**Kick-off memo: servo motor for hire axes**

A rental firm hires out belt-driven conveyor and indexing axes to packers by the season. It needs a brushless servo motor with a built-in commutating encoder. People who don't own the motors ship them, bolt them up and plug them in many times a year. We plan for 3,000 a year.

**Duty**
- 0.85 N m continuous at 6000 rpm from a 325 V DC bus at 4.1 A rms, on the machine's mounting plate in 40 °C air.
- 2.5 N m peak; the drive gives 12 A for two seconds.
- Belt pull of 180 N, 12.7 mm ahead of the mounting face, and a 65 N push along the shaft toward the motor.
- The axes are horizontal and may coast when power is cut.
- Splashing water: IP44.

**What it must fit**
- NEMA 23 mounting: 57.15 mm square, 38.1 mm pilot, 1.6 mm high, four 5.2 mm holes on a 66.68 mm circle.
- Plain 3/8 inch shaft, +0/-0.013 mm, 21 mm long.
- The firm's cables, which need MIL-DTL-26482 shell size 14 bayonet receptacles: 5 contacts for power, 19 for feedback.
- Its drives, which read 5 V incremental signals (2048 lines, index, three commutation tracks) and an over-temperature contact.

**Room**
- At most 165 mm behind the mounting face, cables included. They leave toward the machine, with at least 80 mm free between receptacle and mounting face.
- Two adjacent sides are free to 70 mm from the axis. On the other two, nothing may pass the flange square.
- At most 1.8 kg, since motors travel as spares.

**Hard use**
- A 100 N snag on either cable, in any direction, must not break the connector's mounting.
- A depot must be able to replace a damaged connector with hand tools, without soldering.

**Cost**
- 230 euros at the factory gate, with tooling written off over three years.

## Design

**What the drive and the belt ask**

Rated power is 0.85 N m × 628 rad/s = 534 W. The drive fixes the current, so the winding must give at least 0.85 / 4.1 = 0.21 N m/A, net of drag, when hot. The belt matters more to the bearings than the torque does. With bearing centres 6.8 and 99 mm behind the mounting face, 180 N at 12.7 mm ahead puts 180 × 111.7 / 92.2 = 218 N on the front bearing and 38 N on the rear. So the front bearing is the big one and takes the axial push, and the rear one floats.

**Torque inside a 57 mm square**

I take nine slots and six poles, one coil on each tooth. Ten poles on twelve slots would cog less, but at 6000 rpm that means 500 Hz in the iron instead of 300 Hz, and eddy loss at equal flux grows with the square, 2.8 times. I keep six poles and skew the magnetisation by 20 degrees, one cogging period of this combination.

The stator is 51 mm outside and 56 mm long, 112 sheets of 0.5 mm electrical steel. The rotor is 27 mm in a 28 mm bore, a gap of 0.5 mm. Thirty-one turns of 0.67 mm wire per tooth fill about 40% of the slot. I estimate 0.22 N m/A hot: 0.22 × 4.1 = 0.90 N m, less 0.045 N m for iron and bearing loss (28 W / 628), leaves 0.86. At 12 A it gives about 2.6 N m if the iron doesn't saturate. Back voltage is 21 V per 1000 rpm, so 126 V at top speed, well under the bus.

The housing is a 6063 extrusion. A casting would suit the volume too, but 1 degree of draft over 82 mm takes 1.4 mm off a wall that is only 3.1 mm at the flats. The extrusion has no draft and brings the four tie-screw holes and the keyway with it. A steel housing would add about 340 g and take the motor past 1.8 kg. Corner recesses leave 5.3 mm from each mounting hole's centre to the wall, enough for an M5 cap head.

The stack is shrunk in with 0.08 mm of interference. At 90 K warmer the aluminium has outgrown it by about 0.05 mm, so a 2 mm dowel, half in the stack and half in the housing, takes the torque when hot: 2.5 N m at 25.5 mm radius is 98 N over 32 mm², 3 MPa.

**Getting the rotor in past its bearing**

The rotor goes in after both end bells, from the front, so the front seat must pass 27 mm and still back the outer ring. A 28 mm bearing would leave no shoulder. A 6201, 32 mm outside, gives a 27.6 mm shoulder bore. The rear bearing is a 608, 22 mm outside, which passes through the stator with the rotor.

Both end bells are die-cast A380. Bored straight into aluminium, the front fit would open by about 0.026 mm at 80 K (32 × 10e-6 × 80). So each bell is cast round a steel seat, bored afterwards in one chucking with the bell's register. The front seat is also the pilot, which suits motors that are bolted up often.

A circlip on each ring holds the front bearing, and retainer sets its outer ring home on the shoulder. Behind the rear bearing a wave washer gives 30 N at 1.2 mm height, under a turned cap. The faces that set this gap are held to ±0.05 mm and must be measured.

The shaft is C45, one piece with the 21 mm rotor core. Where it leaves the front journal, 9.52 mm across, the belt bends it with 180 × 12.2 = 2200 N mm, or 26 MPa. Three magnet rings sit on the core. Steel grows with heat and the rings hardly do, so the glue is an elastic silicone in shallow beds, and an aramid band goes round the outside. A brake isn't needed, since the axes may coast.

**Feedback at the hot end**

A resolver would stand the heat better, but the drives can't read it. I buy a hollow-shaft optical encoder good to 120 °C. Its hub sits on a flat that also clocks the magnetising fixture, so tracks and poles agree. A flat steel flexure keeps the body from turning, and its slotted ears trim the angle by 5 degrees each way.

**Two plugs that get snagged**

Receptacles on the rear face would leave 17.5 mm for barrel, plug and cable bend, and the barrel alone takes most of that. Both in one box on one side need two 28.6 mm flanges, 57.2 mm before any wall. So each gets its own box on the rear cover, on adjacent sides, facing the machine.

A moulded plastic box would be cheaper, but it would neither earth the shell nor take the snag as well. With the plug's tail about 60 mm ahead of the foot's centre, 100 N outward tips the box about its rear edge and loads each front screw with about 145 N. The boxes are A380, and one die serves both.

The cost aim decides the castings. A cover milled from solid starts as 430 g of aluminium for a part of about 130 g. Bells, cover and boxes are therefore die-cast with 0.5 mm left on the main machined faces. Laminations are stamped and the insulators moulded. The flexure is laser-cut, because 3,000 a year doesn't need a tool.

Three phase leads run from a ring-shaped connection board through grommets in the rear bell to a latching plug and socket in the power box. The feedback box's leads plug in to the encoder and to the 155 °C thermal switch. Earth leads end on screws of their own in the rear bell and the power box. The feedback box carries only low voltage and is earthed just through its four screws, so that bond has to be measured. The earth lead to the bell is laced to the encoder's case, clear of the turning nut.

**Assembly and service**

The wound stator drops into the warm housing from the rear. Pins clock the bells, and four M3 × 95 screws, reached from notches in the flange, clamp the housing between them. Then come rotor, circlip, wave washer, cap, encoder and cover. The boxes are wired and tested on the bench, plugged in and screwed down. To change a damaged connector, the depot undoes four screws, unplugs the box and fits a wired spare.

**Against the brief**

- Continuous torque in 40 °C air: missed as drawn. The current gives 0.86 N m, 1% over on an estimated constant, so that must be measured hot and the turns raised if it's short. Besides, an estimated 79 W of loss (51 in copper, 24 in iron, 4 in the bearings) at 1.2 K/W puts the winding at 135 °C. Wire and end insulators stand that; the FR4 board beside the end turns needs a grade that does. The slot liners and wedges are PET film, usually rated to 130 °C, and the switch opens too late to protect them. I took PET for cost. A 180 °C laminate of the same thickness fits the same slots and should replace it before the full rating is promised. A heat run must confirm the 1.2 K/W.
- Peak torque, 2.5 N m: to be tested.
- 6000 rpm on 325 V: met, 126 V back voltage.
- Belt and axial load: shaft met, at 27 MPa from both together and 15 MPa of shear at peak torque. Even tripled for the sharp step, 81 MPa is well under C45's fatigue strength of about 250 MPa. Bearings met: 218 N is 3% of the 6201's rating of about 7 kN. Grease life in the warm motor is to be tested.
- NEMA 23 face, shaft, receptacles and drive signals: met, with 57.15 mm square, 38.1 × 1.6 mm pilot, 5.2 mm holes on 66.7 mm; shaft 9.512 to 9.525 mm, 21 mm long; 5 and 19 contacts; 2048 lines, index, three tracks and a thermal contact.
- Length: met, 147.5 of 165 mm, with nothing behind it.
- Free length for cables: met, 89.5 mm from barrel to mounting face against 80.
- Sides: met, 60 of 70 mm from the axis on two sides, within the square on the others.
- Mass: met by estimate, about 1.6 of 1.8 kg.
- IP44: missed as drawn, and to be tested once the housing's joints are sealed. Cover and boxes have seals squeezed by 20% (under the boxes' feet only the screws' torque sets this), but the joints between housing and bells are bare metal and need a sealant that keeps their earth bond, which isn't in the model yet, and the front relies on the bearing's own seals.
- 100 N snag: to be tested. The 2 mm lugs under the box screws are the weak spot; their bending must be worked out first.
- Connector change without soldering: met, though the encoder's plug sits 9 mm inside its window and needs thin pliers.
- 230 euros: not costed. Castings, extrusion and the shared box die serve it. Quotes must settle it, with the laminate in place of PET and tooling spread over 9,000 motors.

The encoder is a further risk. I expect about 110 °C around it, which leaves only 10 K. The heat run must measure this; past 120 °C it needs a heat barrier or a hotter-rated type.

design.py (build123d, millimetres) builds the pieces and their assembly, and ends with product, the parts list, where each made piece names the folder of its shop programs. Its other words: bodies: what moves as one, the first standing still; joins: how the copies of a body hold; joints: a tree, each at 0 in the pose drawn; cables: drawn only; order: each copy with the way it comes from, and how far; show: about six seconds of the product at work; stands: false if it is held, hung or bolted down; mounted: what a wall, door or bench holds; part_of: the larger machine; in_place: wound, tied or threaded where it sits; carries: the load of its use; yearly: how many are made in a year; spec: the ratings, loads, sizes and flows of such a product; drives: what moves each axis; tools: tool points with their payload; tolerances: datums, sizes and fits that matter, by piece. Part 1 of 2:

FILE: design.py
"""NEMA 23 brushless servo motor: 325 V, 4.1 A, 0.85 N m, 6000 rpm, with a commutating encoder and two bayonet receptacles."""
import math

from build123d import *


# Names that end in _AT are stations along the axis, from the mounting face rearward.
# Pieces on the axis are built along their own z; their angles count from the feedback box (0) to the power box (90).

# Frame
FRAME = 57.15  # NEMA 23 square
HALF = FRAME / 2
FLANGE_T, FLANGE_R = 11.3, 2.5
FLANGE_EDGE_R, CORNER_BREAK = 1.4, 0.8  # round the mounting face, as cast; behind the four corners
FLANGE_SWING = (FRAME - 2 * FLANGE_R) * math.sqrt(2) + 2 * FLANGE_R
HOUSING_L, REAR_T, COVER_L = 82, 5.2, 49
REAR_AT = FLANGE_T + HOUSING_L
COVER_AT = REAR_AT + REAR_T
FLAT = 18.3  # half the width of a flat, up to the corner recess
RECESS_R, EDGE_R = 5.3, 1.5
PILOT_D, PILOT_H = 38.1, 1.6  # NEMA 23 pilot
MOUNT_PITCH, MOUNT_D = 47.14, 5.2  # NEMA 23 holes, on a 66.68 circle
TIE_X, TIE_Y = 25, 15.3  # a tie screw in one lobe of each flat, a pin in the other
NOTCH_W, NOTCH_DEEP = 7.6, 5.2
TIE_L = 95
TIE_HOLES = [(TIE_X, -TIE_Y), (TIE_Y, TIE_X), (-TIE_X, TIE_Y), (-TIE_Y, -TIE_X)]
PIN_HOLES = [(x, -y) for x, y in TIE_HOLES]
PIN_D, PIN_L, PIN_IN, PIN_CLEAR = 3, 12, 8, 3.1  # ISO 8752 spring pins
LABEL_L, LABEL_W, LABEL_T, LABEL_R = 32, 19, 0.1, 1.5
LABEL_AT = FLANGE_T + HOUSING_L / 2

# Shop sizes
STOCK = 0.5  # left on cast faces that are machined
DRAFT_OUT, DRAFT_IN = 1, 2.5
LEAD = 0.5  # lead-in chamfer
SLIP = 0.04  # play of a spigot, off its diameter
M3_CLEAR, M25_CLEAR, M2_CLEAR = 3.4, 2.9, 2.4
DRILL_POINT = 140

# Stator: 9 slots, one coil on each tooth, in star; 0.22 N m per ampere rms when hot; between leads 21 V peak per 1000 rpm and 1.4 ohm
TURNS, WIRE_D = 31, 0.67
STATOR_D, STATOR_BORE, SHRINK_FIT = 51, 28, 0.08
SHEET_T, SHEETS, STACK_AT = 0.5, 112, 22.5  # the stack is built to its length within 0.2, by adding or leaving out sheets
STACK_L = SHEETS * SHEET_T
STACK_END = STACK_AT + STACK_L
SLOTS, TOOTH_W, FIRST_TOOTH = 9, 5.2, 70
SLOT_PITCH = 360 / SLOTS
SLOT_IN, SLOT_OUT, SLOT_MOUTH, SLOT_R = 15.2, 22.1, 2.2, 0.8  # flat-bottomed, so that the turns lie in layers
STATOR_KEY_D, STATOR_KEY_L, KEYWAY_W = 2, 16, 2.1  # a dowel, half in the stack and half in the housing, clocks the stator and takes its torque when hot
KEYWAY_ANGLE = FIRST_TOOTH + SLOT_PITCH
SHOULDER_BORE = 50  # the housing's bore ahead of the stack
# The liner folds under both tooth tips, the wedge laps these lips, and both stand out of the stack as far as the insulator's plate: 2.5 of creepage to the iron at least.
LINER_T, LINER_PLAY, LINER_MOUTH, WEDGE_T, WEDGE_W = 0.25, 0.03, 1.6, 0.5, 4.8
LINED = LINER_T + LINER_PLAY
PLATE_T, SADDLE_H, SADDLE_L = 2.5, 0.8, 6  # end insulators
LINER_L, WEDGE_IN = STACK_L + 2 * PLATE_T, SLOT_IN + LINED
INSULATOR_D, WALL_T, CARRIER_H = 48.8, 1.3, 10  # the lead end's wall carries the board
GUARD_T = 1.5  # holds the turns back from the bore and from the wedge's way
PEG_D, PEG_H, PEG_RADIUS, PEGS = 1, 1.2, 23.7, 3
COIL_GAP, COIL_BUILD = 1.2, 3  # between neighbours; height of an end turn
COIL_IN = WEDGE_IN + WEDGE_T  # the wedge slides in under the end turns
COIL_TOP = PLATE_T + SADDLE_H + COIL_BUILD
TAIL_X, TAIL_Y, TAIL_PROUD = 19.9, 2.1, 0.7  # the coil's two ends
BOARD_T, BOARD_BORE, BOARD_NOTCH = 1.6, 31, 1.3
BOARD_AT = STACK_END + CARRIER_H
PAD_RADIUS, PAD_ANGLES = 19.6, (50, 90, 130)  # where the leads U, V and W are soldered
SWITCH_L, SWITCH_W, SWITCH_T, SWITCH_R, SWITCH_RADIUS, SWITCH_ANGLE = 11, 4.8, 2.4, 0.3, 16.4, 190
SLEEVE_T, SLEEVE_L = 0.4, 14  # two layers round the switch: reinforced insulation from the winding
SWITCH_WAY = 290  # its leads' way through the bell

# Rotor: three magnet rings, magnetised on the finished rotor with 6 poles, skewed by 20 degrees; 0.5 air gap
SHAFT_D, SHAFT_OUT, SHAFT_END = 9.52, 21, 135  # 3/8 inch +0/-0.013
CORE_D, MAGNET_D, ROTOR_D, GLUE = 21, 26.6, 27, 0.04
MAGNET_L, ROWS = 19, 3
CORE_L = ROWS * MAGNET_L
CORE_AT = STACK_AT + (STACK_L - CORE_L) / 2
CORE_END = CORE_AT + CORE_L
BED_L, BED_DEEP, BED_RAMP = 10, 0.1, 0.5  # a glue bed under the middle of each magnet ring; the ground lands beside it centre the ring
BEDS_AT = [CORE_AT + (row + 0.5) * MAGNET_L for row in range(ROWS)]
RING_D, RING_BORE, RING_T, RING_PLAY = 26, 17, 2.5, 0.05  # bonded balance rings
FRONT_BEARING, FRONT_BEARING_AT = (12, 18.4, 32, 10), 1.8  # 6201-2RS: bore, inner ring, outside, width
REAR_BEARING, REAR_BEARING_AT = (8, 12.5, 22, 7), 95.5  # 608-2RS
FRONT_SHOULDER = FRONT_BEARING_AT + FRONT_BEARING[3]
FRONT_MIDDLE, REAR_MIDDLE = FRONT_BEARING_AT + FRONT_BEARING[3] / 2, REAR_BEARING_AT + REAR_BEARING[3] / 2
JOURNAL_FIT, FRONT_SEAT_FIT = 0.004, 0.002  # k5 and K6; with a warm shaft they take 0.007 of the 6201's C3 clearance, 0.011 to 0.025
STACK_PLACE = 0.05  # plus or minus, on each face that sets the wave washer's gap or a circlip's room
RELIEF_W, RELIEF_DEEP = 1.2, 0.2  # run-out for the grinding wheel
HUB_AT, HUB_L, HUB_BORE = 112.5, 14.5, 6  # the encoder's hub
FLAT_X, FLAT_L, HUB_PLAY = 2.55, 7, 0.02  # one flat clocks both the magnetising fixture and the hub, so the commutation tracks match the poles
THREAD_D, THREAD_PITCH, THREAD_RELIEF_D, THREAD_RELIEF_W = 5, 0.8, 3.8, 1.8
THREAD_AT = HUB_AT + HUB_L - 1
FLAT_AT = THREAD_AT - FLAT_L
CENTRE_D = (3, 2.2)  # 60 degree centre holes, front and rear
# diameter and the station where it ends, from the front
SHAFT_STEPS = [(SHAFT_D, -0.5), (FRONT_BEARING[0] + JOURNAL_FIT, FRONT_SHOULDER), (16.8, CORE_AT - RING_T - LEAD), (RING_BORE - RING_PLAY, CORE_AT),
               (CORE_D, CORE_END), (RING_BORE - RING_PLAY, CORE_END + RING_T + LEAD), (11.5, REAR_BEARING_AT),
               (REAR_BEARING[0] + JOURNAL_FIT, REAR_BEARING_AT + REAR_BEARING[3] + LEAD), (7.8, HUB_AT), (HUB_BORE - HUB_PLAY, THREAD_AT), (THREAD_D, SHAFT_END)]
SHAFT_CLIP_GROOVE, SHAFT_CLIP_SLOT = 11.5, 1.1  # DIN 471 for 12
BORE_CLIP_GROOVE, BORE_CLIP_SLOT = 33.7, 1.3  # DIN 472 for 32
# root diameter, front flank, width
SHAFT_GROOVES = [(SHAFT_CLIP_GROOVE, FRONT_BEARING_AT - SHAFT_CLIP_SLOT, SHAFT_CLIP_SLOT), (FRONT_BEARING[0] - 2 * RELIEF_DEEP, FRONT_SHOULDER - RELIEF_W, RELIEF_W),
                 (REAR_BEARING[0] - 2 * RELIEF_DEEP, REAR_BEARING_AT, RELIEF_W), (THREAD_RELIEF_D, THREAD_AT, THREAD_RELIEF_W)]

# End bells and their steel bearing seats. A seat goes into the die as a blank, on a mandrel, and is finished in one chucking with its bell's register.
SPIGOT_L = 2.2
FRONT_SEAT_D, FRONT_SEAT_END, COLLAR_D, COLLAR_L = 36.6, 13.3, 39, 2.8
ROTOR_WAY = 27.6  # passes the rotor, and backs the 6201, whose abutment is 27.8 at most
KEY_W, KEY_DEEP, FRONT_KEY_Z, REAR_KEY_Z = 2, 0.6, 7, 6  # groove that keys a seat into its casting
FRONT_HUB_D, FRONT_HUB_TOP, FRONT_POCKET_D, FRONT_WEB = 40.6, 12, 46.8, 4.5
CORED_D, LOBE_CORE_D, LOBE_CORE_L = 4.9, 2.9, 8.3  # mounting holes and pin lobes as cast
ROOT_R = 0.6  # in the inside corners of castings
REAR_SEAT_D, REAR_SEAT_Z, REAR_SEAT_L, REAR_SEAT_PLAY = 26, 1.7, 10.1, 0.012
REAR_TOP, REAR_WEB, REAR_POCKET_D = 12, 2.5, 46.8
REAR_HUB_D, REAR_RING_BORE, RIB_W = 30.4, 46, 5.6
ORING_BORE, ORING_CORD, ORING_GROOVE_D, ORING_GROOVE_W, ORING_Z = 48, 1.5, 48.6, 2, 8.6
COVER_SCREW_RADIUS, COVER_SCREW_ANGLES = 21.25, (45, 135, 225, 315)
CAP_SCREW_RADIUS, EARTH_RADIUS, EARTH_ANGLE = 16, 19.5, 260
WAY_RADIUS, WAY_D, PHASE_WAYS = 19.15, 4, (69, 90, 111)  # grommets
WAYS = (*PHASE_WAYS, SWITCH_WAY)

# Bearing cap, flexure and encoder
CAP_AT = REAR_AT + REAR_TOP
WAVE_OD, WAVE_ID, WAVE_T, WAVE_HIGH = 21.6, 17.8, 0.3, 1.05  # 2.06 high when free; it takes up the bearings' end play, and then stands 1.2 high with 30 N
CAP_NOSE = CAP_AT - REAR_BEARING_AT - REAR_BEARING[3] - WAVE_HIGH
CAP_D, CAP_W, CAP_H, CAP_WEB, CAP_RECESS_D, CAP_BORE = 48.4, 25, 6.5, 2.5, 38.2, 16
FLEXURE_AT = CAP_AT + CAP_H
FLEXURE_T, ARM_W, ARM_SPAN, ARM_ROOT_R = 0.3, 1, 22, 0.5  # four arms on the sides of a square
LINK_W, LINK_D, LINK_BORE = 2.5, 18, 11  # the link across that square
EAR_RADIUS, EAR_W, EAR_SWING, LUG_RADIUS, LUG_W = 21.6, 5.4, 10, 12.5, 5
LUG_ALONG = math.sqrt(LUG_RADIUS**2 - (ARM_SPAN / 2) ** 2)  # from the middle of its side
LUG_ANGLE = math.degrees(math.asin(LUG_ALONG / LUG_RADIUS)) - 45
ENCODER_AT = FLEXURE_AT + FLEXURE_T
ENCODER_D, ENCODER_H, ENCODER_FOOT, ENCODER_FLOOR, ENCODER_WALL = 35, 12.4, 0.8, 5.5, 2
HUB_D, DISC_D, DISC_T, DISC_Z = 10, 28, 0.6, 9.5
HEADER_X, HEADER_L, HEADER_W, HEADER_H = 10, 5.2, 17, 3.6
PLUG_X, PLUG_L, PLUG_W, PLUG_H, PLUG_PITCH = 11.5, 8, 15.4, 2.2, 1
PLUG_AT = ENCODER_AT + ENCODER_H + BOARD_T + HEADER_H / 2
LACE_AT, LACE_ANGLE = ENCODER_AT + 9.5, 180  # where the earth lead is tied to the encoder's case
LACE_W, LACE_T, LACE_RISE, LACE_R = 2.2, 0.3, 1.9, 12  # the flat cord, and its bow over the lead

# Rear cover
COVER_DRAFT, COVER_R = 0.6, 2  # the two flats under the boxes have no draft
COVER_END_T, COVER_CORE_D, COVER_CORE_DRAFT, COVER_BORE_L = 3, 50.4, 1.2, 7.5
SINK_D, SINK_DEEP, SINK_BOSS_D = 8.2, 4.2, 13  # seats of the cover screws and their seals
SEAT_TAP_DEEP, SEAT_DRILL_DEEP = 4, 4.7  # the box screws' holes are blind, so that no water passes the gasket
TIE_RELIEF_DEEP = 2.5  # the ends of the tie screws clock the cover
WINDOW_D = 18

# Connector boxes: origin in the middle of the foot, x along the motor, z outward
BOX_AT, BOX_TURNS = 126.5, (0, -90)
BOX_W, BOX_H, BOX_R, FOOT_L, FOOT_R, LUG_T = 28.6, 30.6, 2.2, 29.2, 2.9, 2
BOX_FACE, NOSE_Z, BORE_Z = -23.7, 1.6, 15.9
BOX_CHAMFER = 2.5  # on the top edges between the channels
CHANNEL_W, CHANNEL_R, CHANNEL_FLARE, LUG_DRAFT = 6.4, 2.8, 2, 0.6
MARK_D, MARK_DEEP, MARKS = 4.5, 0.15, [(3.3, 23.8), (3.3, 7.4), (-19.2, 7.4)]  # left by the ejector pins
BOX_WALL, ROOM_W, ROOM_DRAFT, BOX_BORE, BOX_BORE_L = 2, 13.2, 1.6, 21.6, 7.2
FUNNEL_D = 18.6  # eases the bore into the passage, clear of the solder cups
LAND_D = 23.4  # a bare ring inside the gasket: it earths the shell and sets the squeeze
BOX_TAP_DEEP, BOX_DRILL_DEEP = 6.4, 7.2
EARTH_BOSS, EARTH_BOSS_D, EARTH_TAP_DEEP, EARTH_DRILL_DEEP = (-1, -6.5, 21.5), 6.2, 5.8, 6.6  # hangs from the roof, for the box's earth tag
GASKET_T, GASKET_GAP = 1, 0.8  # free and squeezed

# Receptacles: MIL-DTL-26482 box mount, shell size 14; origin on the back of the flange
SHELL_FLANGE, SHELL_FLANGE_T, SHELL_R, SHELL_PITCH, SHELL_HOLE = 28.6, 1.6, 2.8, 23, 3.05
BARREL_D, BARREL_BORE, BARREL_TOP, BAND_Z = 22.2, 19.6, 12.5, 8
STUD_D, STUD_PROUD, STUD_Z, STUD_ANGLES = 2, 1.3, 10.2, (30, 150, 270)
SHELL_BACK_D, SHELL_BACK_L, INSERT_D, INSERT_TOP = 20.6, 4.5, 17.6, 4
CONTACT_TIP, CUP_END, POWER_PIN_D, SIGNAL_PIN_D, POWER_CIRCLE, SIGNAL_PITCH = 10, -7, 1.6, 1, 4.6, 3.2
SHELL_HOLES = [(i * SHELL_PITCH / 2, j * SHELL_PITCH / 2) for i in (-1, 1) for j in (-1, 1)]

# Bought parts
# Latching pairs in the leads: rows, columns, pitch, lead's hole, socket's length, plug's length outside it
POWER_PAIR, SWITCH_PAIR = (2, 2, 3, 1.7, 17, 8), (1, 2, 2, 1.3, 9, 4)
PAIR_WALL, LATCH_T, LATCH_BARB = 0.6, 0.6, 0.5
CUP_SLEEVE_T, CUP_SLEEVE_L = 0.3, 6  # heat-shrink over each phase's solder joint
TOOTHED_ID, TOOTHED_OD, TOOTHED_T = 2.7, 5.5, 0.4  # DIN 6797 J M2.5
SOCKET_HEAD = (5.5, 3, 2.5)  # ISO 4762 M3: head diameter, height, key
PAN_HEADS = {2: (4, 1.6), 2.5: (5, 2.1), 3: (5.6, 2.4)}  # ISO 7045
GROMMET_BORE, GROMMET_D, GROMMET_LIP = 2.5, 5.8, 1.1
TAG_T, TAG_BEND, TAG_TAIL, TAG_W, LOCK_T = 0.3, 4.5, 7.5, 3, 0.8
SEAL_ID, SEAL_OD, SEAL_T = 3.6, 7.5, 1  # bonded seal M3
WASHER_T, BORE_CLIP_T, SHAFT_CLIP_T = 1, 1.2, 1

UP = (Align.CENTER, Align.CENTER, Align.MIN)
DOWN = (Align.CENTER, Align.CENTER, Align.MAX)


def tan(angle):
    return math.tan(math.radians(angle))


def polar(radius, angle):
    return radius * math.cos(math.radians(angle)), radius * math.sin(math.radians(angle))


COVER_SCREWS = [polar(COVER_SCREW_RADIUS, a) for a in COVER_SCREW_ANGLES]
CAP_SCREWS = [(CAP_SCREW_RADIUS, 0), (-CAP_SCREW_RADIUS, 0)]
EAR_SCREWS = [(EAR_RADIUS, 0), (-EAR_RADIUS, 0)]
LUG_SCREWS = [polar(LUG_RADIUS, LUG_ANGLE + turn) for turn in (0, 180)]
EARTH_SCREW = polar(EARTH_RADIUS, EARTH_ANGLE)
MOUNT_HOLES = [(i * MOUNT_PITCH / 2, j * MOUNT_PITCH / 2) for i in (-1, 1) for j in (-1, 1)]
PEG_ANGLES = [FIRST_TOOTH + SLOT_PITCH / 2 + k * 360 / PEGS for k in range(PEGS)]
POWER_PINS = [polar(POWER_CIRCLE, 90 + 72 * k) for k in range(5)]
SIGNAL_PINS = [(i * SIGNAL_PITCH * math.sqrt(3) / 2, (j - (4 - abs(i)) / 2) * SIGNAL_PITCH) for i in range(-2, 3) for j in range(5 - abs(i))]


def turned(profile):
    """The body of revolution of (diameter, z) corners."""
    with BuildPart() as body:
        with BuildSketch(Plane.XZ):
            Polygon(*[(d / 2, z) for d, z in profile], align=None)
        revolve(axis=Axis.Z)
    return body.part


def drilled(d, depth):
    """A blind hole with the drill's point, from z = 0 downward."""
    return turned([(0, 0), (0, -depth - d / 2 / tan(DRILL_POINT / 2)), (d, -depth), (d, 0)])


def tapered(d, z0, z1, draft):
    """A cone that is d across at z0 and narrows toward z1."""
    return turned([(0, z0), (d, z0), (d - 2 * abs(z1 - z0) * tan(draft), z1), (0, z1)])


def circles(builder, z, d):
    return [e for e in builder.edges().filter_by(GeomType.CIRCLE) if abs(e.arc_center.Z - z) < 0.01 and abs(2 * e.radius - d) < 0.01]


def sharp_corners(sketch):
    """The vertices at which an outline turns."""
    def turns(vertex):
        a, b = [e.tangent_at(Vector(vertex)) for e in sketch.edges() if e.distance_to(vertex) < 0.001]
        return a.cross(b).length > 0.1
    return [v for v in sketch.vertices() if turns(v)]


def spigot_stock(d, face, top, lead=LEAD):
    """What the lathe takes off round a spigot of diameter d that rises from face to top."""
    way = math.copysign(1, top - face)
    past = top + 2 * way
    return turned([(2 * FRAME, face), (d, face), (d, top - way * lead), (d - 2 * lead, top), (0, top), (0, past), (2 * FRAME, past)])


def frame_outline(inset=0.0, box_side=None, edge=EDGE_R):
    """The body's square with its four corner recesses, drawn in by inset, or by box_side on the flats that carry the boxes."""
    high, low, flat = HALF - (inset if box_side is None else box_side), inset - HALF, FLAT - inset
    with BuildSketch() as outline:
        Polygon((high, -flat), (high, flat), (flat, flat), (flat, high), (-flat, high), (-flat, flat),
                (low, flat), (low, -flat), (-flat, -flat), (-flat, low), (flat, low), (flat, -flat), align=None)
        fillet([v for v in outline.vertices() if abs(abs(v.X) - abs(v.Y)) > 1], edge)
        fillet([v for v in outline.vertices() if abs(abs(v.X) - abs(v.Y)) < 1], RECESS_R + inset)
    return outline.sketch


# ---- Frame

def key_groove(d, z):
    return turned([(d - 2 * KEY_DEEP, z), (d + 1, z), (d + 1, z + KEY_W), (d - 2 * KEY_DEEP, z + KEY_W)])


def front_seat_room():
    """What the front seat keeps free of aluminium."""
    face = -PILOT_H - STOCK
    with BuildPart() as room:
        add(turned([(0, face), (COLLAR_D, face), (COLLAR_D, COLLAR_L), (FRONT_SEAT_D, COLLAR_L), (FRONT_SEAT_D, FRONT_SEAT_END), (0, FRONT_SEAT_END)]))
        add(key_groove(FRONT_SEAT_D, FRONT_KEY_Z), mode=Mode.SUBTRACT)
    return room.part


def front_seat_bore():
    """The finished bore, from the front."""
    bore = FRONT_BEARING[2] - FRONT_SEAT_FIT
    return [(bore + 2 * LEAD, -PILOT_H), (bore, LEAD - PILOT_H), (bore, FRONT_SHOULDER), (ROTOR_WAY, FRONT_SHOULDER), (ROTOR_WAY, FRONT_SEAT_END)]


def make_front_seat():
    with BuildPart() as seat:
        add(front_seat_room())
        add(spigot_stock(PILOT_D, 0, -PILOT_H, 0.3), mode=Mode.SUBTRACT)
        add(turned([(0, -PILOT_H), *front_seat_bore(), (0, FRONT_SEAT_END)]), mode=Mode.SUBTRACT)
        with Locations((0, 0, FRONT_BEARING_AT)):
            Cylinder(BORE_CLIP_GROOVE / 2, BORE_CLIP_SLOT, align=DOWN, mode=Mode.SUBTRACT)
    return seat.part


def front_bell_casting():
    parting, top = FLANGE_T + STOCK, FLANGE_T + SPIGOT_L + STOCK
    with BuildPart() as bell:
        with BuildSketch(Plane.XY.offset(parting)):
            RectangleRounded(FRAME, FRAME, FLANGE_R)
        extrude(amount=-parting - STOCK, taper=DRAFT_OUT)
        fillet(bell.edges().group_by(Axis.Z)[0], FLANGE_EDGE_R)
        add(tapered(SHOULDER_BORE + 2 * STOCK, parting, top, DRAFT_IN))
        fillet(circles(bell, parting, SHOULDER_BORE + 2 * STOCK), ROOT_R)
        # room for the end turns, and a ring pocket round the hub
        lean, hub_lean = 2 * (top - FRONT_WEB) * tan(DRAFT_IN), 2 * (FRONT_HUB_TOP - FRONT_WEB) * tan(DRAFT_IN)
        pocket = turned([(0, top), (0, FRONT_HUB_TOP), (FRONT_HUB_D, FRONT_HUB_TOP), (FRONT_HUB_D + hub_lean, FRONT_WEB), (FRONT_POCKET_D - lean, FRONT_WEB), (FRONT_POCKET_D, top)])
        add(pocket, mode=Mode.SUBTRACT)
        fillet(bell.edges().filter_by(GeomType.CIRCLE).filter_by_position(Axis.Z, FRONT_WEB - 0.01, FRONT_WEB + 0.01), 0.8)
        # notches for the heads of the tie screws, open to the edge
        with BuildSketch(Plane.XY.offset(-STOCK)):
            with PolarLocations(0, 4):
                with Locations((TIE_X + NOTCH_W / 2, -TIE_Y)):
                    SlotOverall(2 * NOTCH_W, NOTCH_W)
        extrude(amount=NOTCH_DEEP + STOCK, taper=DRAFT_IN, mode=Mode.SUBTRACT)
        with Locations(*MOUNT_HOLES):
            add(tapered(CORED_D, parting, -STOCK, DRAFT_IN), mode=Mode.SUBTRACT)
        with Locations(*PIN_HOLES):
            add(tapered(LOBE_CORE_D, parting, parting - LOBE_CORE_L, DRAFT_IN), mode=Mode.SUBTRACT)
    return bell.part


def corner_break():
    """The chamfer behind the flange's corners, run out past them."""
    return [(FLANGE_SWING - 2 * CORNER_BREAK, FLANGE_T), (FLANGE_SWING + 2 * CORNER_BREAK, FLANGE_T - 2 * CORNER_BREAK)]


def make_front_bell():
    with BuildPart() as bell:
        add(front_bell_casting())
        add(front_seat_room(), mode=Mode.SUBTRACT)
        split(bisect_by=Plane.XY)
        add(spigot_stock(SHOULDER_BORE - SLIP, FLANGE_T, FLANGE_T + SPIGOT_L), mode=Mode.SUBTRACT)
        add(turned([*corner_break(), (corner_break()[1][0], FLANGE_T)]), mode=Mode.SUBTRACT)
        with Locations(*MOUNT_HOLES):
            Hole(MOUNT_D / 2)
        with Locations(*TIE_HOLES):
            Hole(M3_CLEAR / 2)
        with Locations(*[(x, y, FLANGE_T) for x, y in PIN_HOLES]):
            add(drilled(PIN_CLEAR, PIN_L - PIN_IN + LEAD), mode=Mode.SUBTRACT)
    return bell.part


def housing_bore():
    """The bore, from the rear end to the front: the stack seats on its step."""
    step = STACK_AT - FLANGE_T
    return [(STATOR_D + 2 * LEAD, HOUSING_L), (STATOR_D, HOUSING_L - LEAD), (STATOR_D, step), (SHOULDER_BORE, step), (SHOULDER_BORE, LEAD), (SHOULDER_BORE + 2 * LEAD, 0)]


def keyway_sketch():
    with BuildSketch() as keyway:
        with Locations(Rot(0, 0, KEYWAY_ANGLE) * Pos(STATOR_D / 2 - KEYWAY_W, 0)):
            SlotOverall(3 * KEYWAY_W, KEYWAY_W)
    return keyway.sketch


def make_housing():
    with BuildPart() as housing:
        with BuildSketch():
            add(frame_outline())
            add(keyway_sketch(), mode=Mode.SUBTRACT)
            with Locations(*TIE_HOLES):
                Circle(M3_CLEAR / 2, mode=Mode.SUBTRACT)
        extrude(amount=HOUSING_L)
        add(turned([(0, HOUSING_L), *housing_bore(), (0, 0)]), mode=Mode.SUBTRACT)
        with Locations(*[Pos(x, y, HOUSING_L) for x, y in PIN_HOLES], *[Pos(x, y, 0) * Rot(180, 0, 0) for x, y in PIN_HOLES]):
            add(drilled(PIN_D, PIN_IN), mode=Mode.SUBTRACT)
    return housing.part


def make_rear_seat():
    bore, top = REAR_BEARING[2] + REAR_SEAT_PLAY, REAR_SEAT_Z + REAR_SEAT_L
    with BuildPart() as seat:
        add(turned([(bore + 2 * LEAD, REAR_SEAT_Z), (REAR_SEAT_D, REAR_SEAT_Z), (REAR_SEAT_D, top), (bore + 0.6, top), (bore, top - 0.3), (bore, REAR_SEAT_Z + LEAD)]))
        add(key_groove(REAR_SEAT_D, REAR_KEY_Z), mode=Mode.SUBTRACT)
    return seat.part


def rear_seat_room():
    """What the rear seat keeps free of aluminium."""
    with BuildPart() as room:
        with Locations((0, 0, REAR_SEAT_Z)):
            Cylinder(REAR_SEAT_D / 2, REAR_SEAT_L, align=UP)
        add(key_groove(REAR_SEAT_D, REAR_KEY_Z), mode=Mode.SUBTRACT)
    return room.part


def rear_pockets():
    """Between hub and ring; they leave a rib for each screw of cap, cover and earth."""
    top = REAR_TOP + STOCK
    with BuildPart() as pockets:
        with BuildSketch(Plane.XY.offset(top)) as mouths:
            Circle(REAR_RING_BORE / 2)
            Circle(REAR_HUB_D / 2, mode=Mode.SUBTRACT)
            for angle in (0, 180, EARTH_ANGLE, *COVER_SCREW_ANGLES):
                Rectangle(HALF, RIB_W, rotation=angle, align=(Align.MIN, Align.CENTER), mode=Mode.SUBTRACT)
            fillet(mouths.vertices(), 1.2)
        extrude(amount=REAR_T - top, taper=DRAFT_IN)
        fillet(pockets.edges().group_by(Axis.Z)[0], ROOT_R)
    return pockets.part


def rear_bell_casting():
    front, top, floor = -SPIGOT_L - STOCK, REAR_TOP + STOCK, REAR_T - REAR_WEB
    with BuildPart() as bell:
        with BuildSketch(Plane.XY.offset(-STOCK)):
            add(frame_outline())
        extrude(amount=REAR_T + 2 * STOCK, taper=DRAFT_OUT)
        add(tapered(STATOR_D + 2 * STOCK, -STOCK, front, DRAFT_IN))
        add(tapered(STATOR_D + 3 * STOCK, REAR_T + STOCK, top, DRAFT_IN))
        fillet(circles(bell, -STOCK, STATOR_D + 2 * STOCK) + circles(bell, REAR_T + STOCK, STATOR_D + 3 * STOCK), ROOT_R)
        add(tapered(REAR_POCKET_D + 2 * STOCK, front, floor, 2 * DRAFT_IN), mode=Mode.SUBTRACT)
        fillet(bell.edges().filter_by_position(Axis.Z, floor - 0.01, floor + 0.01).filter_by(GeomType.CIRCLE), ROOT_R)
        add(rear_pockets(), mode=Mode.SUBTRACT)
        add(tapered(REAR_SEAT_D, top, REAR_SEAT_Z + REAR_SEAT_L, 2 * DRAFT_IN), mode=Mode.SUBTRACT)
    return bell.part


def make_rear_bell():
    groove = ORING_Z - ORING_GROOVE_W / 2, ORING_Z + ORING_GROOVE_W / 2
    with BuildPart() as bell:
        add(rear_bell_casting())
        add(rear_seat_room(), mode=Mode.SUBTRACT)
        add(spigot_stock(STATOR_D - SLIP, 0, -SPIGOT_L), mode=Mode.SUBTRACT)
        add(spigot_stock(STATOR_D - SLIP, REAR_T, REAR_TOP), mode=Mode.SUBTRACT)
        add(turned([(ORING_GROOVE_D, groove[0]), (FRAME, groove[0]), (FRAME, groove[1]), (ORING_GROOVE_D, groove[1])]), mode=Mode.SUBTRACT)
        with Locations(*TIE_HOLES, *COVER_SCREWS, *CAP_SCREWS, EARTH_SCREW):
            Hole(3 / 2)  # M3
        with Locations(*PIN_HOLES):
            Hole(PIN_CLEAR / 2)
        with Locations(*[polar(WAY_RADIUS, a) for a in WAYS]):
            Hole(WAY_D / 2)
    return bell.part


def make_cap():
    nose = REAR_BEARING[2] - SLIP
    with BuildPart() as cap:
        add(turned([(CAP_BORE, -CAP_NOSE), (nose - 0.6, -CAP_NOSE), (nose, 0.3 - CAP_NOSE), (nose, 0), (CAP_D, 0), (CAP_D, CAP_H),
                    (CAP_RECESS_D, CAP_H), (CAP_RECESS_D, CAP_WEB), (CAP_BORE, CAP_WEB)]))
        Box(FRAME, CAP_W, FRAME, mode=Mode.INTERSECT)  # two flats let the leads and the cover screws by
        with Locations(*CAP_SCREWS):
            Hole(M3_CLEAR / 2)
        with Locations(*EAR_SCREWS):
            Hole(2.5 / 2)  # M2.5
    return cap.part


BOX_SEATS = [Rot(0, 0, turn) * Pos(0, HALF, BOX_AT - COVER_AT) * Rot(-90, 0, 0) for turn in BOX_TURNS]  # on the cover, z outward


def cover_room():
    """The cored inside of the cover, with a boss under each screw."""
    floor = COVER_L - COVER_END_T
    with BuildPart() as room:
        add(tapered(COVER_CORE_D, -STOCK, floor, COVER_CORE_DRAFT))
        with Locations(*COVER_SCREWS):
            add(tapered(SINK_BOSS_D, floor, floor - SINK_DEEP, 2 * DRAFT_IN), mode=Mode.SUBTRACT)
        fillet(room.edges().filter_by_position(Axis.Z, floor - SINK_DEEP - 0.01, COVER_L), ROOT_R)
    return room.part


def cover_skin():
    inset = COVER_L * tan(COVER_DRAFT)
    with BuildPart() as skin:
        with BuildSketch(Plane.XY.offset(-STOCK)):
            add(frame_outline())
        with BuildSketch(Plane.XY.offset(COVER_L)):
            add(frame_outline(inset, box_side=0, edge=COVER_R + 0.3))
        loft(ruled=True)
        fillet(skin.faces().sort_by(Axis.Z)[-1].edges(), COVER_R)
    return skin.part


def cover_window():
    return tapered(WINDOW_D, 0, -8, DRAFT_IN)


def cover_casting():
    with BuildPart() as cover:
        add(cover_skin())
        add(cover_room(), mode=Mode.SUBTRACT)
        with Locations(*COVER_SCREWS):
            add(tapered(SINK_D, COVER_L, COVER_L - SINK_DEEP, DRAFT_IN), mode=Mode.SUBTRACT)
        with Locations(*BOX_SEATS):
            add(cover_window(), mode=Mode.SUBTRACT)
    return cover.part


def cover_bore():
    """The turned mouth, with a gentle lead-in for the O-ring."""
    return [(STATOR_D + 2 * LEAD, 0), (STATOR_D, LEAD / tan(20)), (STATOR_D, COVER_BORE_L), (STATOR_D - 2, COVER_BORE_L + 1)]


def make_cover():
    with BuildPart() as cover:
        add(cover_casting())
        split(bisect_by=Plane.XY)
        add(turned([(0, 0), *cover_bore(), (0, cover_bore()[-1][1])]), mode=Mode.SUBTRACT)
        with Locations(*[(x, y, COVER_L) for x, y in COVER_SCREWS]):
            Cylinder(M3_CLEAR / 2, SINK_DEEP + COVER_END_T + 1, align=DOWN, mode=Mode.SUBTRACT)
        with Locations(*[Pos(x, y, 0) * Rot(180, 0, 0) for x, y in TIE_HOLES]):
            add(drilled(M3_CLEAR, TIE_RELIEF_DEEP), mode=Mode.SUBTRACT)
        with Locations(*BOX_SEATS):
            with Locations(*SHELL_HOLES):
                add(drilled(2.05, SEAT_DRILL_DEEP), mode=Mode.SUBTRACT)
                Cylinder(2.5 / 2, SEAT_TAP_DEEP, align=DOWN, mode=Mode.SUBTRACT)  # M2.5
    return cover.part


def box_foot():
    """Its ends and its top lean away from the parting line."""
    end, side = FOOT_L / 2, BOX_W / 2
    corner = end - side * tan(DRAFT_OUT)
    ridge, eaves = (LUG_T + (SHELL_PITCH / 2 - y) * tan(LUG_DRAFT) for y in (0, side))
    with BuildPart() as foot:
        with BuildSketch(Plane.XY.offset(-STOCK)) as plan:
            Polygon((end, 0), (corner, side), (-corner, side), (-end, 0), (-corner, -side), (corner, -side), align=None)
            fillet([v for v in plan.vertices() if abs(v.Y) > 1], FOOT_R)
        extrude(amount=ridge + STOCK)
        with BuildSketch(Plane.YZ):
            Polygon((side, eaves), (side, BOX_H), (-side, BOX_H), (-side, eaves), (0, ridge), align=None)
        extrude(amount=FOOT_L, both=True, mode=Mode.SUBTRACT)
    return foot.part


def box_skin():
    """The outside of a box, as cast: the die opens along y."""
    side, screw, face = BOX_W / 2, SHELL_PITCH / 2, BOX_FACE - STOCK
    inner, flare = screw - CHANNEL_W / 2, CHANNEL_W * tan(CHANNEL_FLARE)
    with BuildPart() as box:
        with BuildSketch(Plane.XZ) as profile:
            Polygon((face - 3, NOSE_Z), (-screw, NOSE_Z), (-screw, 0), (FOOT_L / 2, 0), (FOOT_L / 2, BOX_H), (face - 3, BOX_H), align=None)
        extrude(amount=side, taper=DRAFT_OUT)
        top = box.faces().sort_by(Axis.Z)[-1]
        under_nose = box.faces().sort_by(Axis.Y)[0].edges().filter_by(Axis.X).sort_by(Axis.Z)[1]
        fillet([top.edges().sort_by(Axis.Y)[0], top.edges().sort_by(Axis.X)[-1]], BOX_R)
        fillet(min(box.edges(), key=lambda e: (e.center() - under_nose.center()).length), BOX_R)
        mirror(about=Plane.XZ)
        split(bisect_by=Plane.YZ.offset(face))
        # a channel down each side and each rear corner reaches a screw
        with BuildSketch() as channels:
            for way in (-1, 1):
                ends = [(-screw - CHANNEL_W / 2, -flare), (-screw + CHANNEL_W / 2, flare)]
                Polygon(*[(x, way * inner) for x, _ in ends], *[(x + lean, way * (inner + CHANNEL_W)) for x, lean in ends[::-1]], align=None)
                Polygon((inner, way * inner), (FOOT_L, way * inner), (FOOT_L, way * (inner + CHANNEL_W)), (inner - flare, way * (inner + CHANNEL_W)), align=None)
            fillet([v for v in channels.vertices() if abs(v.Y) < screw and v.X < screw], CHANNEL_R)
        extrude(amount=BOX_H, mode=Mode.SUBTRACT)
        with BuildSketch(Plane.YZ):
            with Locations((side, BOX_H - side * tan(DRAFT_OUT)), (-side, BOX_H - side * tan(DRAFT_OUT))):
                RegularPolygon(BOX_CHAMFER, 4)
        extrude(amount=screw, both=True, mode=Mode.SUBTRACT)
        add(box_foot())
        with Locations(*[Pos(x, -side, z) * Rot(90, 0, 0) for x, z in MARKS]):
            Cylinder(MARK_D / 2, MARK_DEEP, align=DOWN, mode=Mode.SUBTRACT)
    return box.part


def box_room():
    """The room for leads and plugs, cored from the foot."""
    with BuildPart() as room:
        for z in (-STOCK, BOX_H - BOX_WALL):
            less = 2 * z * tan(ROOM_DRAFT)
            with BuildSketch(Plane.XY.offset(z)) as cross:
                Rectangle(FOOT_L - 2 * BOX_WALL - less, ROOM_W - less)
                Rectangle(ROOM_W - less, BOX_W - 2 * BOX_WALL - less)
                fillet(cross.vertices(), 2.5)
        loft(ruled=True)
        fillet(room.faces().sort_by(Axis.Z)[-1].edges(), 1)
        x, y, face = EARTH_BOSS
        with Locations((x, y, 0)):
            add(tapered(EARTH_BOSS_D, face - STOCK, BOX_H, -DRAFT_IN), mode=Mode.SUBTRACT)
        fillet([e for e in room.edges().group_by(Axis.Z)[-1] if e.is_closed], ROOT_R)
    return room.part


BOX_FRONT = Plane((BOX_FACE, 0, BORE_Z), x_dir=(0, -1, 0), z_dir=(-1, 0, 0))  # the receptacle's seat, z outward


def box_mouth():
    """The bore for the receptacle and its passage to the room, cored from the front."""
    with BuildPart() as mouth:
        with Locations(BOX_FRONT.location):
            add(tapered(BOX_BORE, GASKET_GAP + STOCK, -BOX_BORE_L, DRAFT_IN))
            add(tapered(FUNNEL_D, -BOX_BORE_L, -BOX_BORE_L - (FUNNEL_D - ROOM_W) / 2 - 1, 45))
        with BuildSketch(BOX_FRONT.offset(-BOX_BORE_L)):
            SlotOverall(BOX_BORE - 2, ROOM_W - 0.4, rotation=90)
        extrude(amount=BOX_FACE + BOX_BORE_L + SHELL_PITCH / 2 - 2, taper=DRAFT_IN)
    return mouth.part


def box_land():
    """As cast, round the mouth."""
    return BOX_FRONT.location * tapered(LAND_D + 2 * STOCK, STOCK, STOCK + GASKET_GAP, 2 * DRAFT_IN)


def box_casting():
    with BuildPart() as box:
        add(box_skin())
        add(box_land())
        add(box_room(), mode=Mode.SUBTRACT)
        add(box_mouth(), mode=Mode.SUBTRACT)
    return box.part


def make_box():
    with BuildPart() as box:
        add(box_casting())
        split(bisect_by=Plane.XY)
        with Locations(BOX_FRONT.location):
            add(turned([(BOX_W * 2, 0), (LAND_D, 0), (LAND_D, GASKET_GAP), (0, GASKET_GAP), (0, 2), (BOX_W * 2, 2)]), mode=Mode.SUBTRACT)
        with Locations(Pos(*EARTH_BOSS) * Rot(180, 0, 0)):
            Cylinder(EARTH_BOSS_D / 2 + STOCK, 2 * STOCK, align=UP, mode=Mode.SUBTRACT)  # spot face
            add(drilled(2.5, EARTH_DRILL_DEEP), mode=Mode.SUBTRACT)
            Cylinder(3 / 2, EARTH_TAP_DEEP, align=DOWN, mode=Mode.SUBTRACT)  # M3
        with Locations(*SHELL_HOLES):
            Cylinder(M25_CLEAR / 2, LUG_T + 1, align=UP, mode=Mode.SUBTRACT)
        with Locations(BOX_FRONT.location):
            with Locations(*SHELL_HOLES):
                add(drilled(2.05, BOX_DRILL_DEEP), mode=Mode.SUBTRACT)
                Cylinder(2.5 / 2, BOX_TAP_DEEP, align=DOWN, mode=Mode.SUBTRACT)  # M2.5
    return box.part


def make_box_gasket():
    with BuildPart() as gasket:
        with BuildSketch():
            RectangleRounded(FOOT_L + 1, BOX_W + 1, FOOT_R + 0.5)
            Circle(WINDOW_D / 2, mode=Mode.SUBTRACT)
            with Locations(*SHELL_HOLES):
                Circle(3 / 2, mode=Mode.SUBTRACT)
        extrude(amount=GASKET_T)
    return gasket.part


def make_receptacle_gasket():
    with BuildPart() as gasket:
        with BuildSketch():
            RectangleRounded(SHELL_FLANGE, SHELL_FLANGE, SHELL_R)
            Circle(LAND_D / 2 + 0.2, mode=Mode.SUBTRACT)
            with Locations(*SHELL_HOLES):
                Circle(SHELL_HOLE / 2, mode=Mode.SUBTRACT)
        extrude(amount=GASKET_T)
    return gasket.part


def make_label():
    with BuildPart() as label:
        with BuildSketch():
            RectangleRounded(LABEL_L, LABEL_W, LABEL_R)
        extrude(amount=LABEL_T)
    return label.part


# ---- Stator. A slot lies along +x, its teeth half a pitch to each side.

def slot_half_width(x, inset=0.0):
    """From the middle of a slot to the flank of its tooth, or to a line inset from it."""
    half = math.radians(SLOT_PITCH / 2)
    return (x * math.sin(half) - TOOTH_W / 2 - inset) / math.cos(half)


def slot_sketch(start=SLOT_IN, inset=0.0, corner=0.0):
    end = SLOT_OUT - inset
    near, far = slot_half_width(start, inset), slot_half_width(end, inset)
    with BuildSketch() as slot:
        Polygon((start, -near), (end, -far), (end, far), (start, near), align=None)
        fillet(slot.vertices().group_by(Axis.X)[-1], SLOT_R - inset)
        if corner:
            fillet(slot.vertices().group_by(Axis.X)[0], corner)
    return slot.sketch


def open_slot_sketch():
    with BuildSketch() as slot:
        add(slot_sketch())
        with Locations((SLOT_IN, 0)):
            Rectangle(3, SLOT_MOUTH, align=(Align.MAX, Align.CENTER))
    return slot.sketch


def make_lamination():
    with BuildPart() as lamination:
        with BuildSketch():
            Circle((STATOR_D + SHRINK_FIT) / 2)
            Circle(STATOR_BORE / 2, mode=Mode.SUBTRACT)
            with PolarLocations(0, SLOTS):
                add(open_slot_sketch(), mode=Mode.SUBTRACT)
            with PolarLocations(STATOR_D / 2, 3, start_angle=SLOT_PITCH / 2):
                Circle(KEYWAY_W / 2, mode=Mode.SUBTRACT)
        extrude(amount=SHEET_T)
    return lamination.part


def end_insulator(wall):
    top, lean = INSULATOR_D - 2 * wall * tan(DRAFT_OUT), (wall - PLATE_T) * tan(DRAFT_OUT)
    with BuildPart() as insulator:
        add(turned([(STATOR_BORE, 0), (INSULATOR_D, 0), (top, wall), (top - 2 * WALL_T, wall), (top - 2 * (WALL_T + lean), PLATE_T), (STATOR_BORE, PLATE_T)]))
        with BuildSketch():
            with PolarLocations(0, SLOTS):
                add(open_slot_sketch())
        extrude(amount=PLATE_T, mode=Mode.SUBTRACT)
        # a saddle on each tooth carries the end turn, a guard at its tip holds it back
        with BuildSketch(Plane.XY.offset(PLATE_T)):
            with PolarLocations(COIL_IN + SADDLE_L / 2, SLOTS, start_angle=SLOT_PITCH / 2):
                Rectangle(SADDLE_L, TOOTH_W + 2 * (LINED - SADDLE_H))
        extrude(amount=SADDLE_H)
        with BuildSketch(Plane.XY.offset(PLATE_T)):
            with PolarLocations(COIL_IN - GUARD_T / 2, SLOTS, start_angle=SLOT_PITCH / 2):
                Rectangle(GUARD_T, TOOTH_W)
        extrude(amount=COIL_TOP - PLATE_T, taper=DRAFT_OUT / 2)
    return insulator.part


def make_insulator():
    return end_insulator(COIL_TOP)


def make_lead_insulator():
    """Its taller wall holds the board on three pegs, clear of the thermal switch."""
    with BuildPart() as insulator:
        add(end_insulator(CARRIER_H))
        with Locations((0, 0, CARRIER_H)):
            with PolarLocations(PEG_RADIUS, PEGS):
                Cylinder(PEG_D / 2, PEG_H, align=UP)
    return insulator.part


def make_liner():
    with BuildPart() as liner:
        with BuildSketch():
            add(slot_sketch(SLOT_IN + LINER_PLAY, LINER_PLAY, 2 * LINER_T))
            add(slot_sketch(WEDGE_IN, LINED, LINER_T), mode=Mode.SUBTRACT)
            with Locations((SLOT_IN, 0)):
                Rectangle(1, LINER_MOUTH, mode=Mode.SUBTRACT)
        extrude(amount=LINER_L)
    return liner.part


def make_wedge():
    with BuildPart() as wedge:
        with BuildSketch():
            Rectangle(LINER_L, WEDGE_W)
        extrude(amount=WEDGE_T)
    return wedge.part

def make_coil():
    """One tooth's winding as a bundle, along +x, about the middle of the stack, with both its ends."""
    side = TOOTH_W / 2 + LINED
    with BuildPart() as coil:
        with BuildSketch(mode=Mode.PRIVATE) as bundle:
            with Locations(Rot(0, 0, SLOT_PITCH / 2)):
                add(slot_sketch(COIL_IN, LINED))
                with Locations((0, -COIL_GAP / 2)):
                    Rectangle(STATOR_D, STATOR_D, align=(Align.MIN, Align.MAX), mode=Mode.INTERSECT)
            Rectangle(STATOR_D, 2 * (side + COIL_BUILD), mode=Mode.INTERSECT)
        extrude(bundle.sketch, amount=LINER_L / 2, both=True)
        mirror(about=Plane.XZ)
        with BuildSketch(Plane.YZ, mode=Mode.PRIVATE) as turn:
            RectangleRounded(2 * side, LINER_L + 2 * SADDLE_H, SADDLE_H)
        sweep(split(bundle.sketch, Plane.YZ.offset(COIL_IN), mode=Mode.PRIVATE), turn.sketch.face().outer_wire())
        with Locations(*[(TAIL_X, y, STACK_L / 2 + COIL_TOP - 0.5) for y in (-TAIL_Y, TAIL_Y)]):
            Cylinder(WIRE_D / 2, CARRIER_H + BOARD_T + TAIL_PROUD - COIL_TOP + 0.5, align=UP)
    return coil.part


COIL_ANGLES = [FIRST_TOOTH + k * SLOT_PITCH for k in range(SLOTS)]
TAILS = [[polar(math.hypot(TAIL_X, TAIL_Y), a + way * math.degrees(math.atan2(TAIL_Y, TAIL_X))) for way in (-1, 1)] for a in COIL_ANGLES]  # start and end of each coil
TAIL_HOLE, LEAD_HOLE = 0.9, 1.3


def board_outline():
    with BuildSketch() as outline:
        Circle(INSULATOR_D / 2)
        Circle(BOARD_BORE / 2, mode=Mode.SUBTRACT)
        with Locations(*[Rot(0, 0, a) * Pos(PEG_RADIUS + BOARD_NOTCH / 2, 0) for a in PEG_ANGLES]):
            SlotOverall(2 * BOARD_NOTCH, BOARD_NOTCH, mode=Mode.SUBTRACT)
    return outline.sketch


def make_board():
    with BuildPart() as board:
        with BuildSketch():
            add(board_outline())
            with Locations(*[p for ends in TAILS for p in ends]):
                Circle(TAIL_HOLE / 2, mode=Mode.SUBTRACT)
            with Locations(*[polar(PAD_RADIUS, a) for a in PAD_ANGLES]):
                Circle(LEAD_HOLE / 2, mode=Mode.SUBTRACT)
        extrude(amount=BOARD_T)
    return board.part


def make_thermal_switch():
    with BuildPart() as switch:
        Box(SWITCH_W, SWITCH_L, SWITCH_T, align=(Align.CENTER, Align.MIN, Align.MIN))
        fillet(switch.edges().filter_by(Axis.Y), SWITCH_R)
    return switch.part


SWITCH_SEAT = Pos(0, SLEEVE_T - SLEEVE_L / 2, SLEEVE_T)  # in its sleeve


def make_switch_sleeve():
    """Shut at one end; the leads leave by the other, which epoxy seals."""
    with BuildPart() as sleeve:
        Box(SWITCH_W + 2 * SLEEVE_T, SLEEVE_L, SWITCH_T + 2 * SLEEVE_T, align=UP)
        fillet(sleeve.edges().filter_by(Axis.Y), SLEEVE_T)
        with Locations(SWITCH_SEAT, SWITCH_SEAT * Pos(0, SLEEVE_L - SWITCH_L, 0)):
            add(make_thermal_switch(), mode=Mode.SUBTRACT)
    return sleeve.part


# ---- Rotor

def shaft_profile():
    """Corners (diameter, z) from the front end to the rear end; each step has a lead-in."""
    corners = [(SHAFT_D - 2 * LEAD, -SHAFT_OUT), (SHAFT_D, LEAD - SHAFT_OUT)]
    for (d, z), (after, _) in zip(SHAFT_STEPS, SHAFT_STEPS[1:]):
        rise = abs(after - d) / 2
        edge = min(0.1 if z == HUB_AT else 0.3, rise)  # the hub's shoulder is narrow
        step = [(d, z), (after - 2 * edge, z), (after, z + edge)] if after > d else [(d, z - edge), (d - 2 * edge, z), (after, z)]
        corners += [step[0], step[2]] if edge == rise else step
    return corners + [(THREAD_D, SHAFT_END - LEAD), (THREAD_D - 2 * LEAD, SHAFT_END)]


def glue_bed(middle, rise):
    """Corners (diameter, z) of a bed in the core, with its two ramps run out to rise above its floor."""
    floor, run = CORE_D - 2 * BED_DEEP, BED_RAMP * rise / BED_DEEP
    front, rear = middle - BED_L / 2, middle + BED_L / 2
    return [(floor + 2 * rise, front - run), (floor, front), (floor, rear), (floor + 2 * rise, rear + run)]


def make_shaft():
    front, rear = (d / 2 / tan(30) for d in CENTRE_D)
    with BuildPart() as shaft:
        add(turned([(0, front - SHAFT_OUT), (CENTRE_D[0], -SHAFT_OUT), *shaft_profile(), (CENTRE_D[1], SHAFT_END), (0, SHAFT_END - rear)]))
        for d, z, width in SHAFT_GROOVES:
            add(turned([(d, z), (CORE_D, z), (CORE_D, z + width), (d, z + width)]), mode=Mode.SUBTRACT)
        for middle in BEDS_AT:
            add(turned(glue_bed(middle, 2 * BED_DEEP)), mode=Mode.SUBTRACT)
        with Locations((FLAT_X - HUB_PLAY, 0, FLAT_AT)):
            Box(HUB_BORE, HUB_BORE, FLAT_L, align=(Align.MIN, Align.CENTER, Align.MIN), mode=Mode.SUBTRACT)
    return shaft.part


def make_magnet():
    with BuildPart() as magnet:
        Cylinder(MAGNET_D / 2, MAGNET_L, align=UP)
        Hole(CORE_D / 2 + GLUE)
        chamfer(magnet.edges().filter_by(GeomType.CIRCLE), 0.2)
    return magnet.part


def make_band():
    with BuildPart() as band:
        Cylinder(ROTOR_D / 2, CORE_L, align=UP)
        Hole(MAGNET_D / 2)
    return band.part


def make_balance_ring():
    with BuildPart() as ring:
        Cylinder(RING_D / 2, RING_T, align=UP)
        Hole(RING_BORE / 2)
        chamfer(ring.edges().filter_by(GeomType.CIRCLE).sort_by(SortBy.RADIUS)[:2].sort_by(Axis.Z)[0], LEAD)
    return ring.part


def ball_track(sizes, play=0.0):
    bore, _, outside, width = sizes
    with BuildPart() as track:
        with Locations((0, 0, width / 2)):
            Torus((bore + outside) / 4, 0.14 * (outside - bore) + play)
    return track.part


def inner_ring(sizes):
    bore, outside, _, width = sizes
    with BuildPart() as ring:
        Cylinder(outside / 2, width, align=UP)
        Hole(bore / 2)
        chamfer(ring.edges().filter_by(GeomType.CIRCLE).sort_by(SortBy.RADIUS)[:2], 0.3)
        add(ball_track(sizes, 0.02), mode=Mode.SUBTRACT)
    return ring.part


def outer_ring(sizes):
    """Balls, cage and both seals are drawn as one with it"""
    _, inner, outside, width = sizes
    with BuildPart() as ring:
        Cylinder(outside / 2, width, align=UP)
        chamfer(ring.edges().filter_by(GeomType.CIRCLE), 0.3)
        Hole(inner / 2 + 0.05)
        add(ball_track(sizes))
        with Locations((0, 0, 0), (0, 0, width)):
            Cylinder((outside - 0.25 * (outside - sizes[0])) / 2 - 0.2, 0.6, mode=Mode.SUBTRACT)
    return ring.part


def make_front_inner_ring():
    return inner_ring(FRONT_BEARING)


def make_front_outer_ring():
    return outer_ring(FRONT_BEARING)


def make_rear_inner_ring():
    return inner_ring(REAR_BEARING)


def make_rear_outer_ring():
    return outer_ring(REAR_BEARING)


def make_bore_clip():
    lug, band, hole, gap = 5.4, 3.2, 2.5, 6.6  # DIN 472 32 x 1.2
    outer = BORE_CLIP_GROOVE / 2
    reach, across = outer - lug + hole, gap / 2 + hole
    turn = math.asin(across / reach)
    with BuildPart() as ring:
        with BuildSketch() as flat:
            Circle(outer + band)
            with Locations((0, -0.2 * band)):
                Circle(outer - 0.8 * band, mode=Mode.SUBTRACT)
            with Locations(Rot(0, 0, math.degrees(turn)) * Pos(-gap / 4, -outer)):
                Rectangle(2 * hole + gap / 2, 2 * lug)
            mirror(about=Plane.YZ)
            Circle(outer, mode=Mode.INTERSECT)
            Rectangle(gap, 2 * outer, align=(Align.CENTER, Align.MAX), mode=Mode.SUBTRACT)
            fillet(flat.vertices(), 0.2 * band)
            with Locations(*[(side * across, -reach * math.cos(turn)) for side in (-1, 1)]):
                Circle(hole / 2, mode=Mode.SUBTRACT)
        extrude(amount=BORE_CLIP_T)
    return ring.part


def make_shaft_clip():
    lug, band, hole, wide, gap = 3.3, 1.8, 1.7, 3.4, 3.3  # DIN 471 12 x 1
    inner, across = SHAFT_CLIP_GROOVE / 2, gap / 2 + wide / 2
    with BuildPart() as ring:
        with BuildSketch() as flat:
            with Locations((0, 0.2 * band)):
                Circle(inner + 0.8 * band)
            with Locations((-across, -0.6 * inner), (across, -0.6 * inner)):
                Rectangle(wide, inner + lug, align=(Align.CENTER, Align.MAX))
            Circle(inner + lug, mode=Mode.INTERSECT)
            Circle(inner, mode=Mode.SUBTRACT)
            Rectangle(gap, inner + 2 * lug, align=(Align.CENTER, Align.MAX), mode=Mode.SUBTRACT)
            fillet(flat.vertices(), 0.15 * band)
            down = math.sqrt((inner + lug - hole) ** 2 - across**2)
            with Locations((-across, -down), (across, -down)):
                Circle(hole / 2, mode=Mode.SUBTRACT)
        extrude(amount=SHAFT_CLIP_T)
    return ring.part


def make_wave_washer():
    wave = (WAVE_HIGH - WAVE_T) / 2
    rims = [Edge.make_spline([(*polar(d / 2, a), wave + wave * math.cos(math.radians(3 * a))) for a in range(0, 360, 10)], periodic=True) for d in (WAVE_ID, WAVE_OD)]
    with BuildPart() as washer:
        extrude(Face.make_surface_from_curves(*rims), amount=WAVE_T, dir=(0, 0, 1))
    return washer.part


# ---- Feedback

def flexure_outline():
    """From each slotted ear on the cap an arm runs to one end of the link, and from there a second, square to it, to a lug under the encoder.
    The arms bend to follow the shaft sideways and lengthwise, and take torque along their length."""
    half, corner = ARM_SPAN / 2, ARM_SPAN / math.sqrt(2)
    with BuildSketch() as outline:
        Circle(LINK_D / 2)
        Rectangle(LINK_W, 2 * (corner + ARM_W))
        Rectangle(ARM_SPAN + ARM_W, ARM_SPAN + ARM_W, rotation=45, mode=Mode.INTERSECT)
        for angle in (0, 180):
            with Locations(Rot(0, 0, angle + 45) * Pos(half, 0)):
                Rectangle(ARM_W, ARM_SPAN)
            with Locations(Rot(0, 0, angle - 45) * Pos(half, -half)):
                Rectangle(ARM_W, half + LUG_ALONG, align=(Align.CENTER, Align.MIN))
            with Locations(Rot(0, 0, angle) * Pos(corner - LINK_W / 2, 0)):
                Rectangle(EAR_RADIUS - corner, LINK_W, align=(Align.MIN, Align.CENTER))
        with Locations(*LUG_SCREWS):
            Circle(LUG_W / 2)
        fillet(sharp_corners(outline), ARM_ROOT_R)
        Circle(LINK_BORE / 2, mode=Mode.SUBTRACT)
        for angle in (0, 180):
            swing = Edge.make_circle(EAR_RADIUS, start_angle=angle - EAR_SWING / 2, end_angle=angle + EAR_SWING / 2)
            SlotArc(swing, EAR_W)
            SlotArc(swing, M25_CLEAR - 0.2, mode=Mode.SUBTRACT)
        with Locations(*LUG_SCREWS):
            Circle(M2_CLEAR / 2 - 0.1, mode=Mode.SUBTRACT)
    return outline.sketch


def make_flexure():
    with BuildPart() as flexure:
        extrude(flexure_outline(), amount=FLEXURE_T)
    return flexure.part


def make_encoder_body():
    with BuildPart() as body:
        add(turned([(HUB_D + 0.1, ENCODER_FOOT), (ENCODER_D - 1, ENCODER_FOOT), (ENCODER_D, ENCODER_FOOT + 0.5), (ENCODER_D, ENCODER_H), (ENCODER_D - 2 * ENCODER_WALL, ENCODER_H),
                    (ENCODER_D - 2 * ENCODER_WALL, ENCODER_FLOOR), (HUB_D + 0.1, ENCODER_FLOOR)]))
        with Locations(*LUG_SCREWS):
            Cylinder(LUG_W / 2, ENCODER_FOOT, align=UP)
            Cylinder(2 / 2, ENCODER_FLOOR - 0.5, align=UP, mode=Mode.SUBTRACT)  # M2
        with Locations((-DISC_D / 2 + 2, 0, ENCODER_FLOOR)):
            Cylinder(2.4, 2.8, align=UP)  # the lamp
    return body.part


def make_encoder_hub():
    """With the code disc, which its maker sets to the flat in the bore."""
    with BuildPart() as hub:
        Cylinder(HUB_D / 2, HUB_L, align=UP)
        Hole(HUB_BORE / 2)
        chamfer(hub.edges().filter_by(GeomType.CIRCLE).sort_by(SortBy.RADIUS)[:2], 0.3)
        with Locations((FLAT_X, 0, HUB_L)):
            Box(1, HUB_BORE, FLAT_L, align=(Align.MIN, Align.CENTER, Align.MAX))
        add(turned([(HUB_D, DISC_Z - 1), (HUB_D + 5, DISC_Z - 1), (HUB_D + 5, DISC_Z), (DISC_D, DISC_Z), (DISC_D, DISC_Z + DISC_T), (HUB_D, DISC_Z + DISC_T)]))
    return hub.part


def make_encoder_board():
    """With the reading chip below, and the line drivers and the keyed header above."""
    with BuildPart() as board:
        Cylinder(ENCODER_D / 2, BOARD_T, align=UP)
        Hole(HUB_D / 2 + 1)
        with Locations((-DISC_D / 2 + 2, 0, 0)):
            Box(5, 6, 1.2, align=DOWN)
        with Locations((-2, 11, BOARD_T), (-2, -11, BOARD_T)):
            Box(10, 4, 1.5, align=UP)
        with Locations((HEADER_X + HEADER_L / 2, 0, BOARD_T)):
            Box(HEADER_L, HEADER_W, HEADER_H, align=UP)
        with Locations((PLUG_X, 0, BOARD_T + HEADER_H / 2)):
            add(make_plug(), mode=Mode.SUBTRACT)
    return board.part


def make_plug():
    with BuildPart() as plug:
        Box(PLUG_L, PLUG_W, PLUG_H, align=(Align.MIN, Align.CENTER, Align.CENTER))
        with Locations((0, PLUG_W / 4, PLUG_H / 2)):
            Box(PLUG_L, 1, 0.7, align=(Align.MIN, Align.CENTER, Align.CENTER))  # key
    return plug.part


def make_lead_lacing():
    """Round the encoder's case, and over the earth lead at +x. Its hitch round the lead and its knot aren't drawn"""
    centre = ENCODER_D / 2 + LACE_RISE - LACE_R
    angle = math.degrees(math.acos((ENCODER_D / 2 - LACE_R) / centre))
    with BuildPart() as lacing:
        with BuildSketch():
            for grow, mode in ((LACE_T, Mode.ADD), (0, Mode.SUBTRACT)):
                case, bow = ENCODER_D / 2 + grow, LACE_R + grow
                with BuildLine():
                    round_case = CenterArc((0, 0), case, angle, 360 - 2 * angle)
                    over_lead = CenterArc((centre, 0), bow, -angle, 2 * angle)
                    Line(round_case @ 1, over_lead @ 0)
                    Line(over_lead @ 1, round_case @ 0)
                make_face(mode=mode)
        extrude(amount=LACE_W / 2, both=True)
    return lacing.part
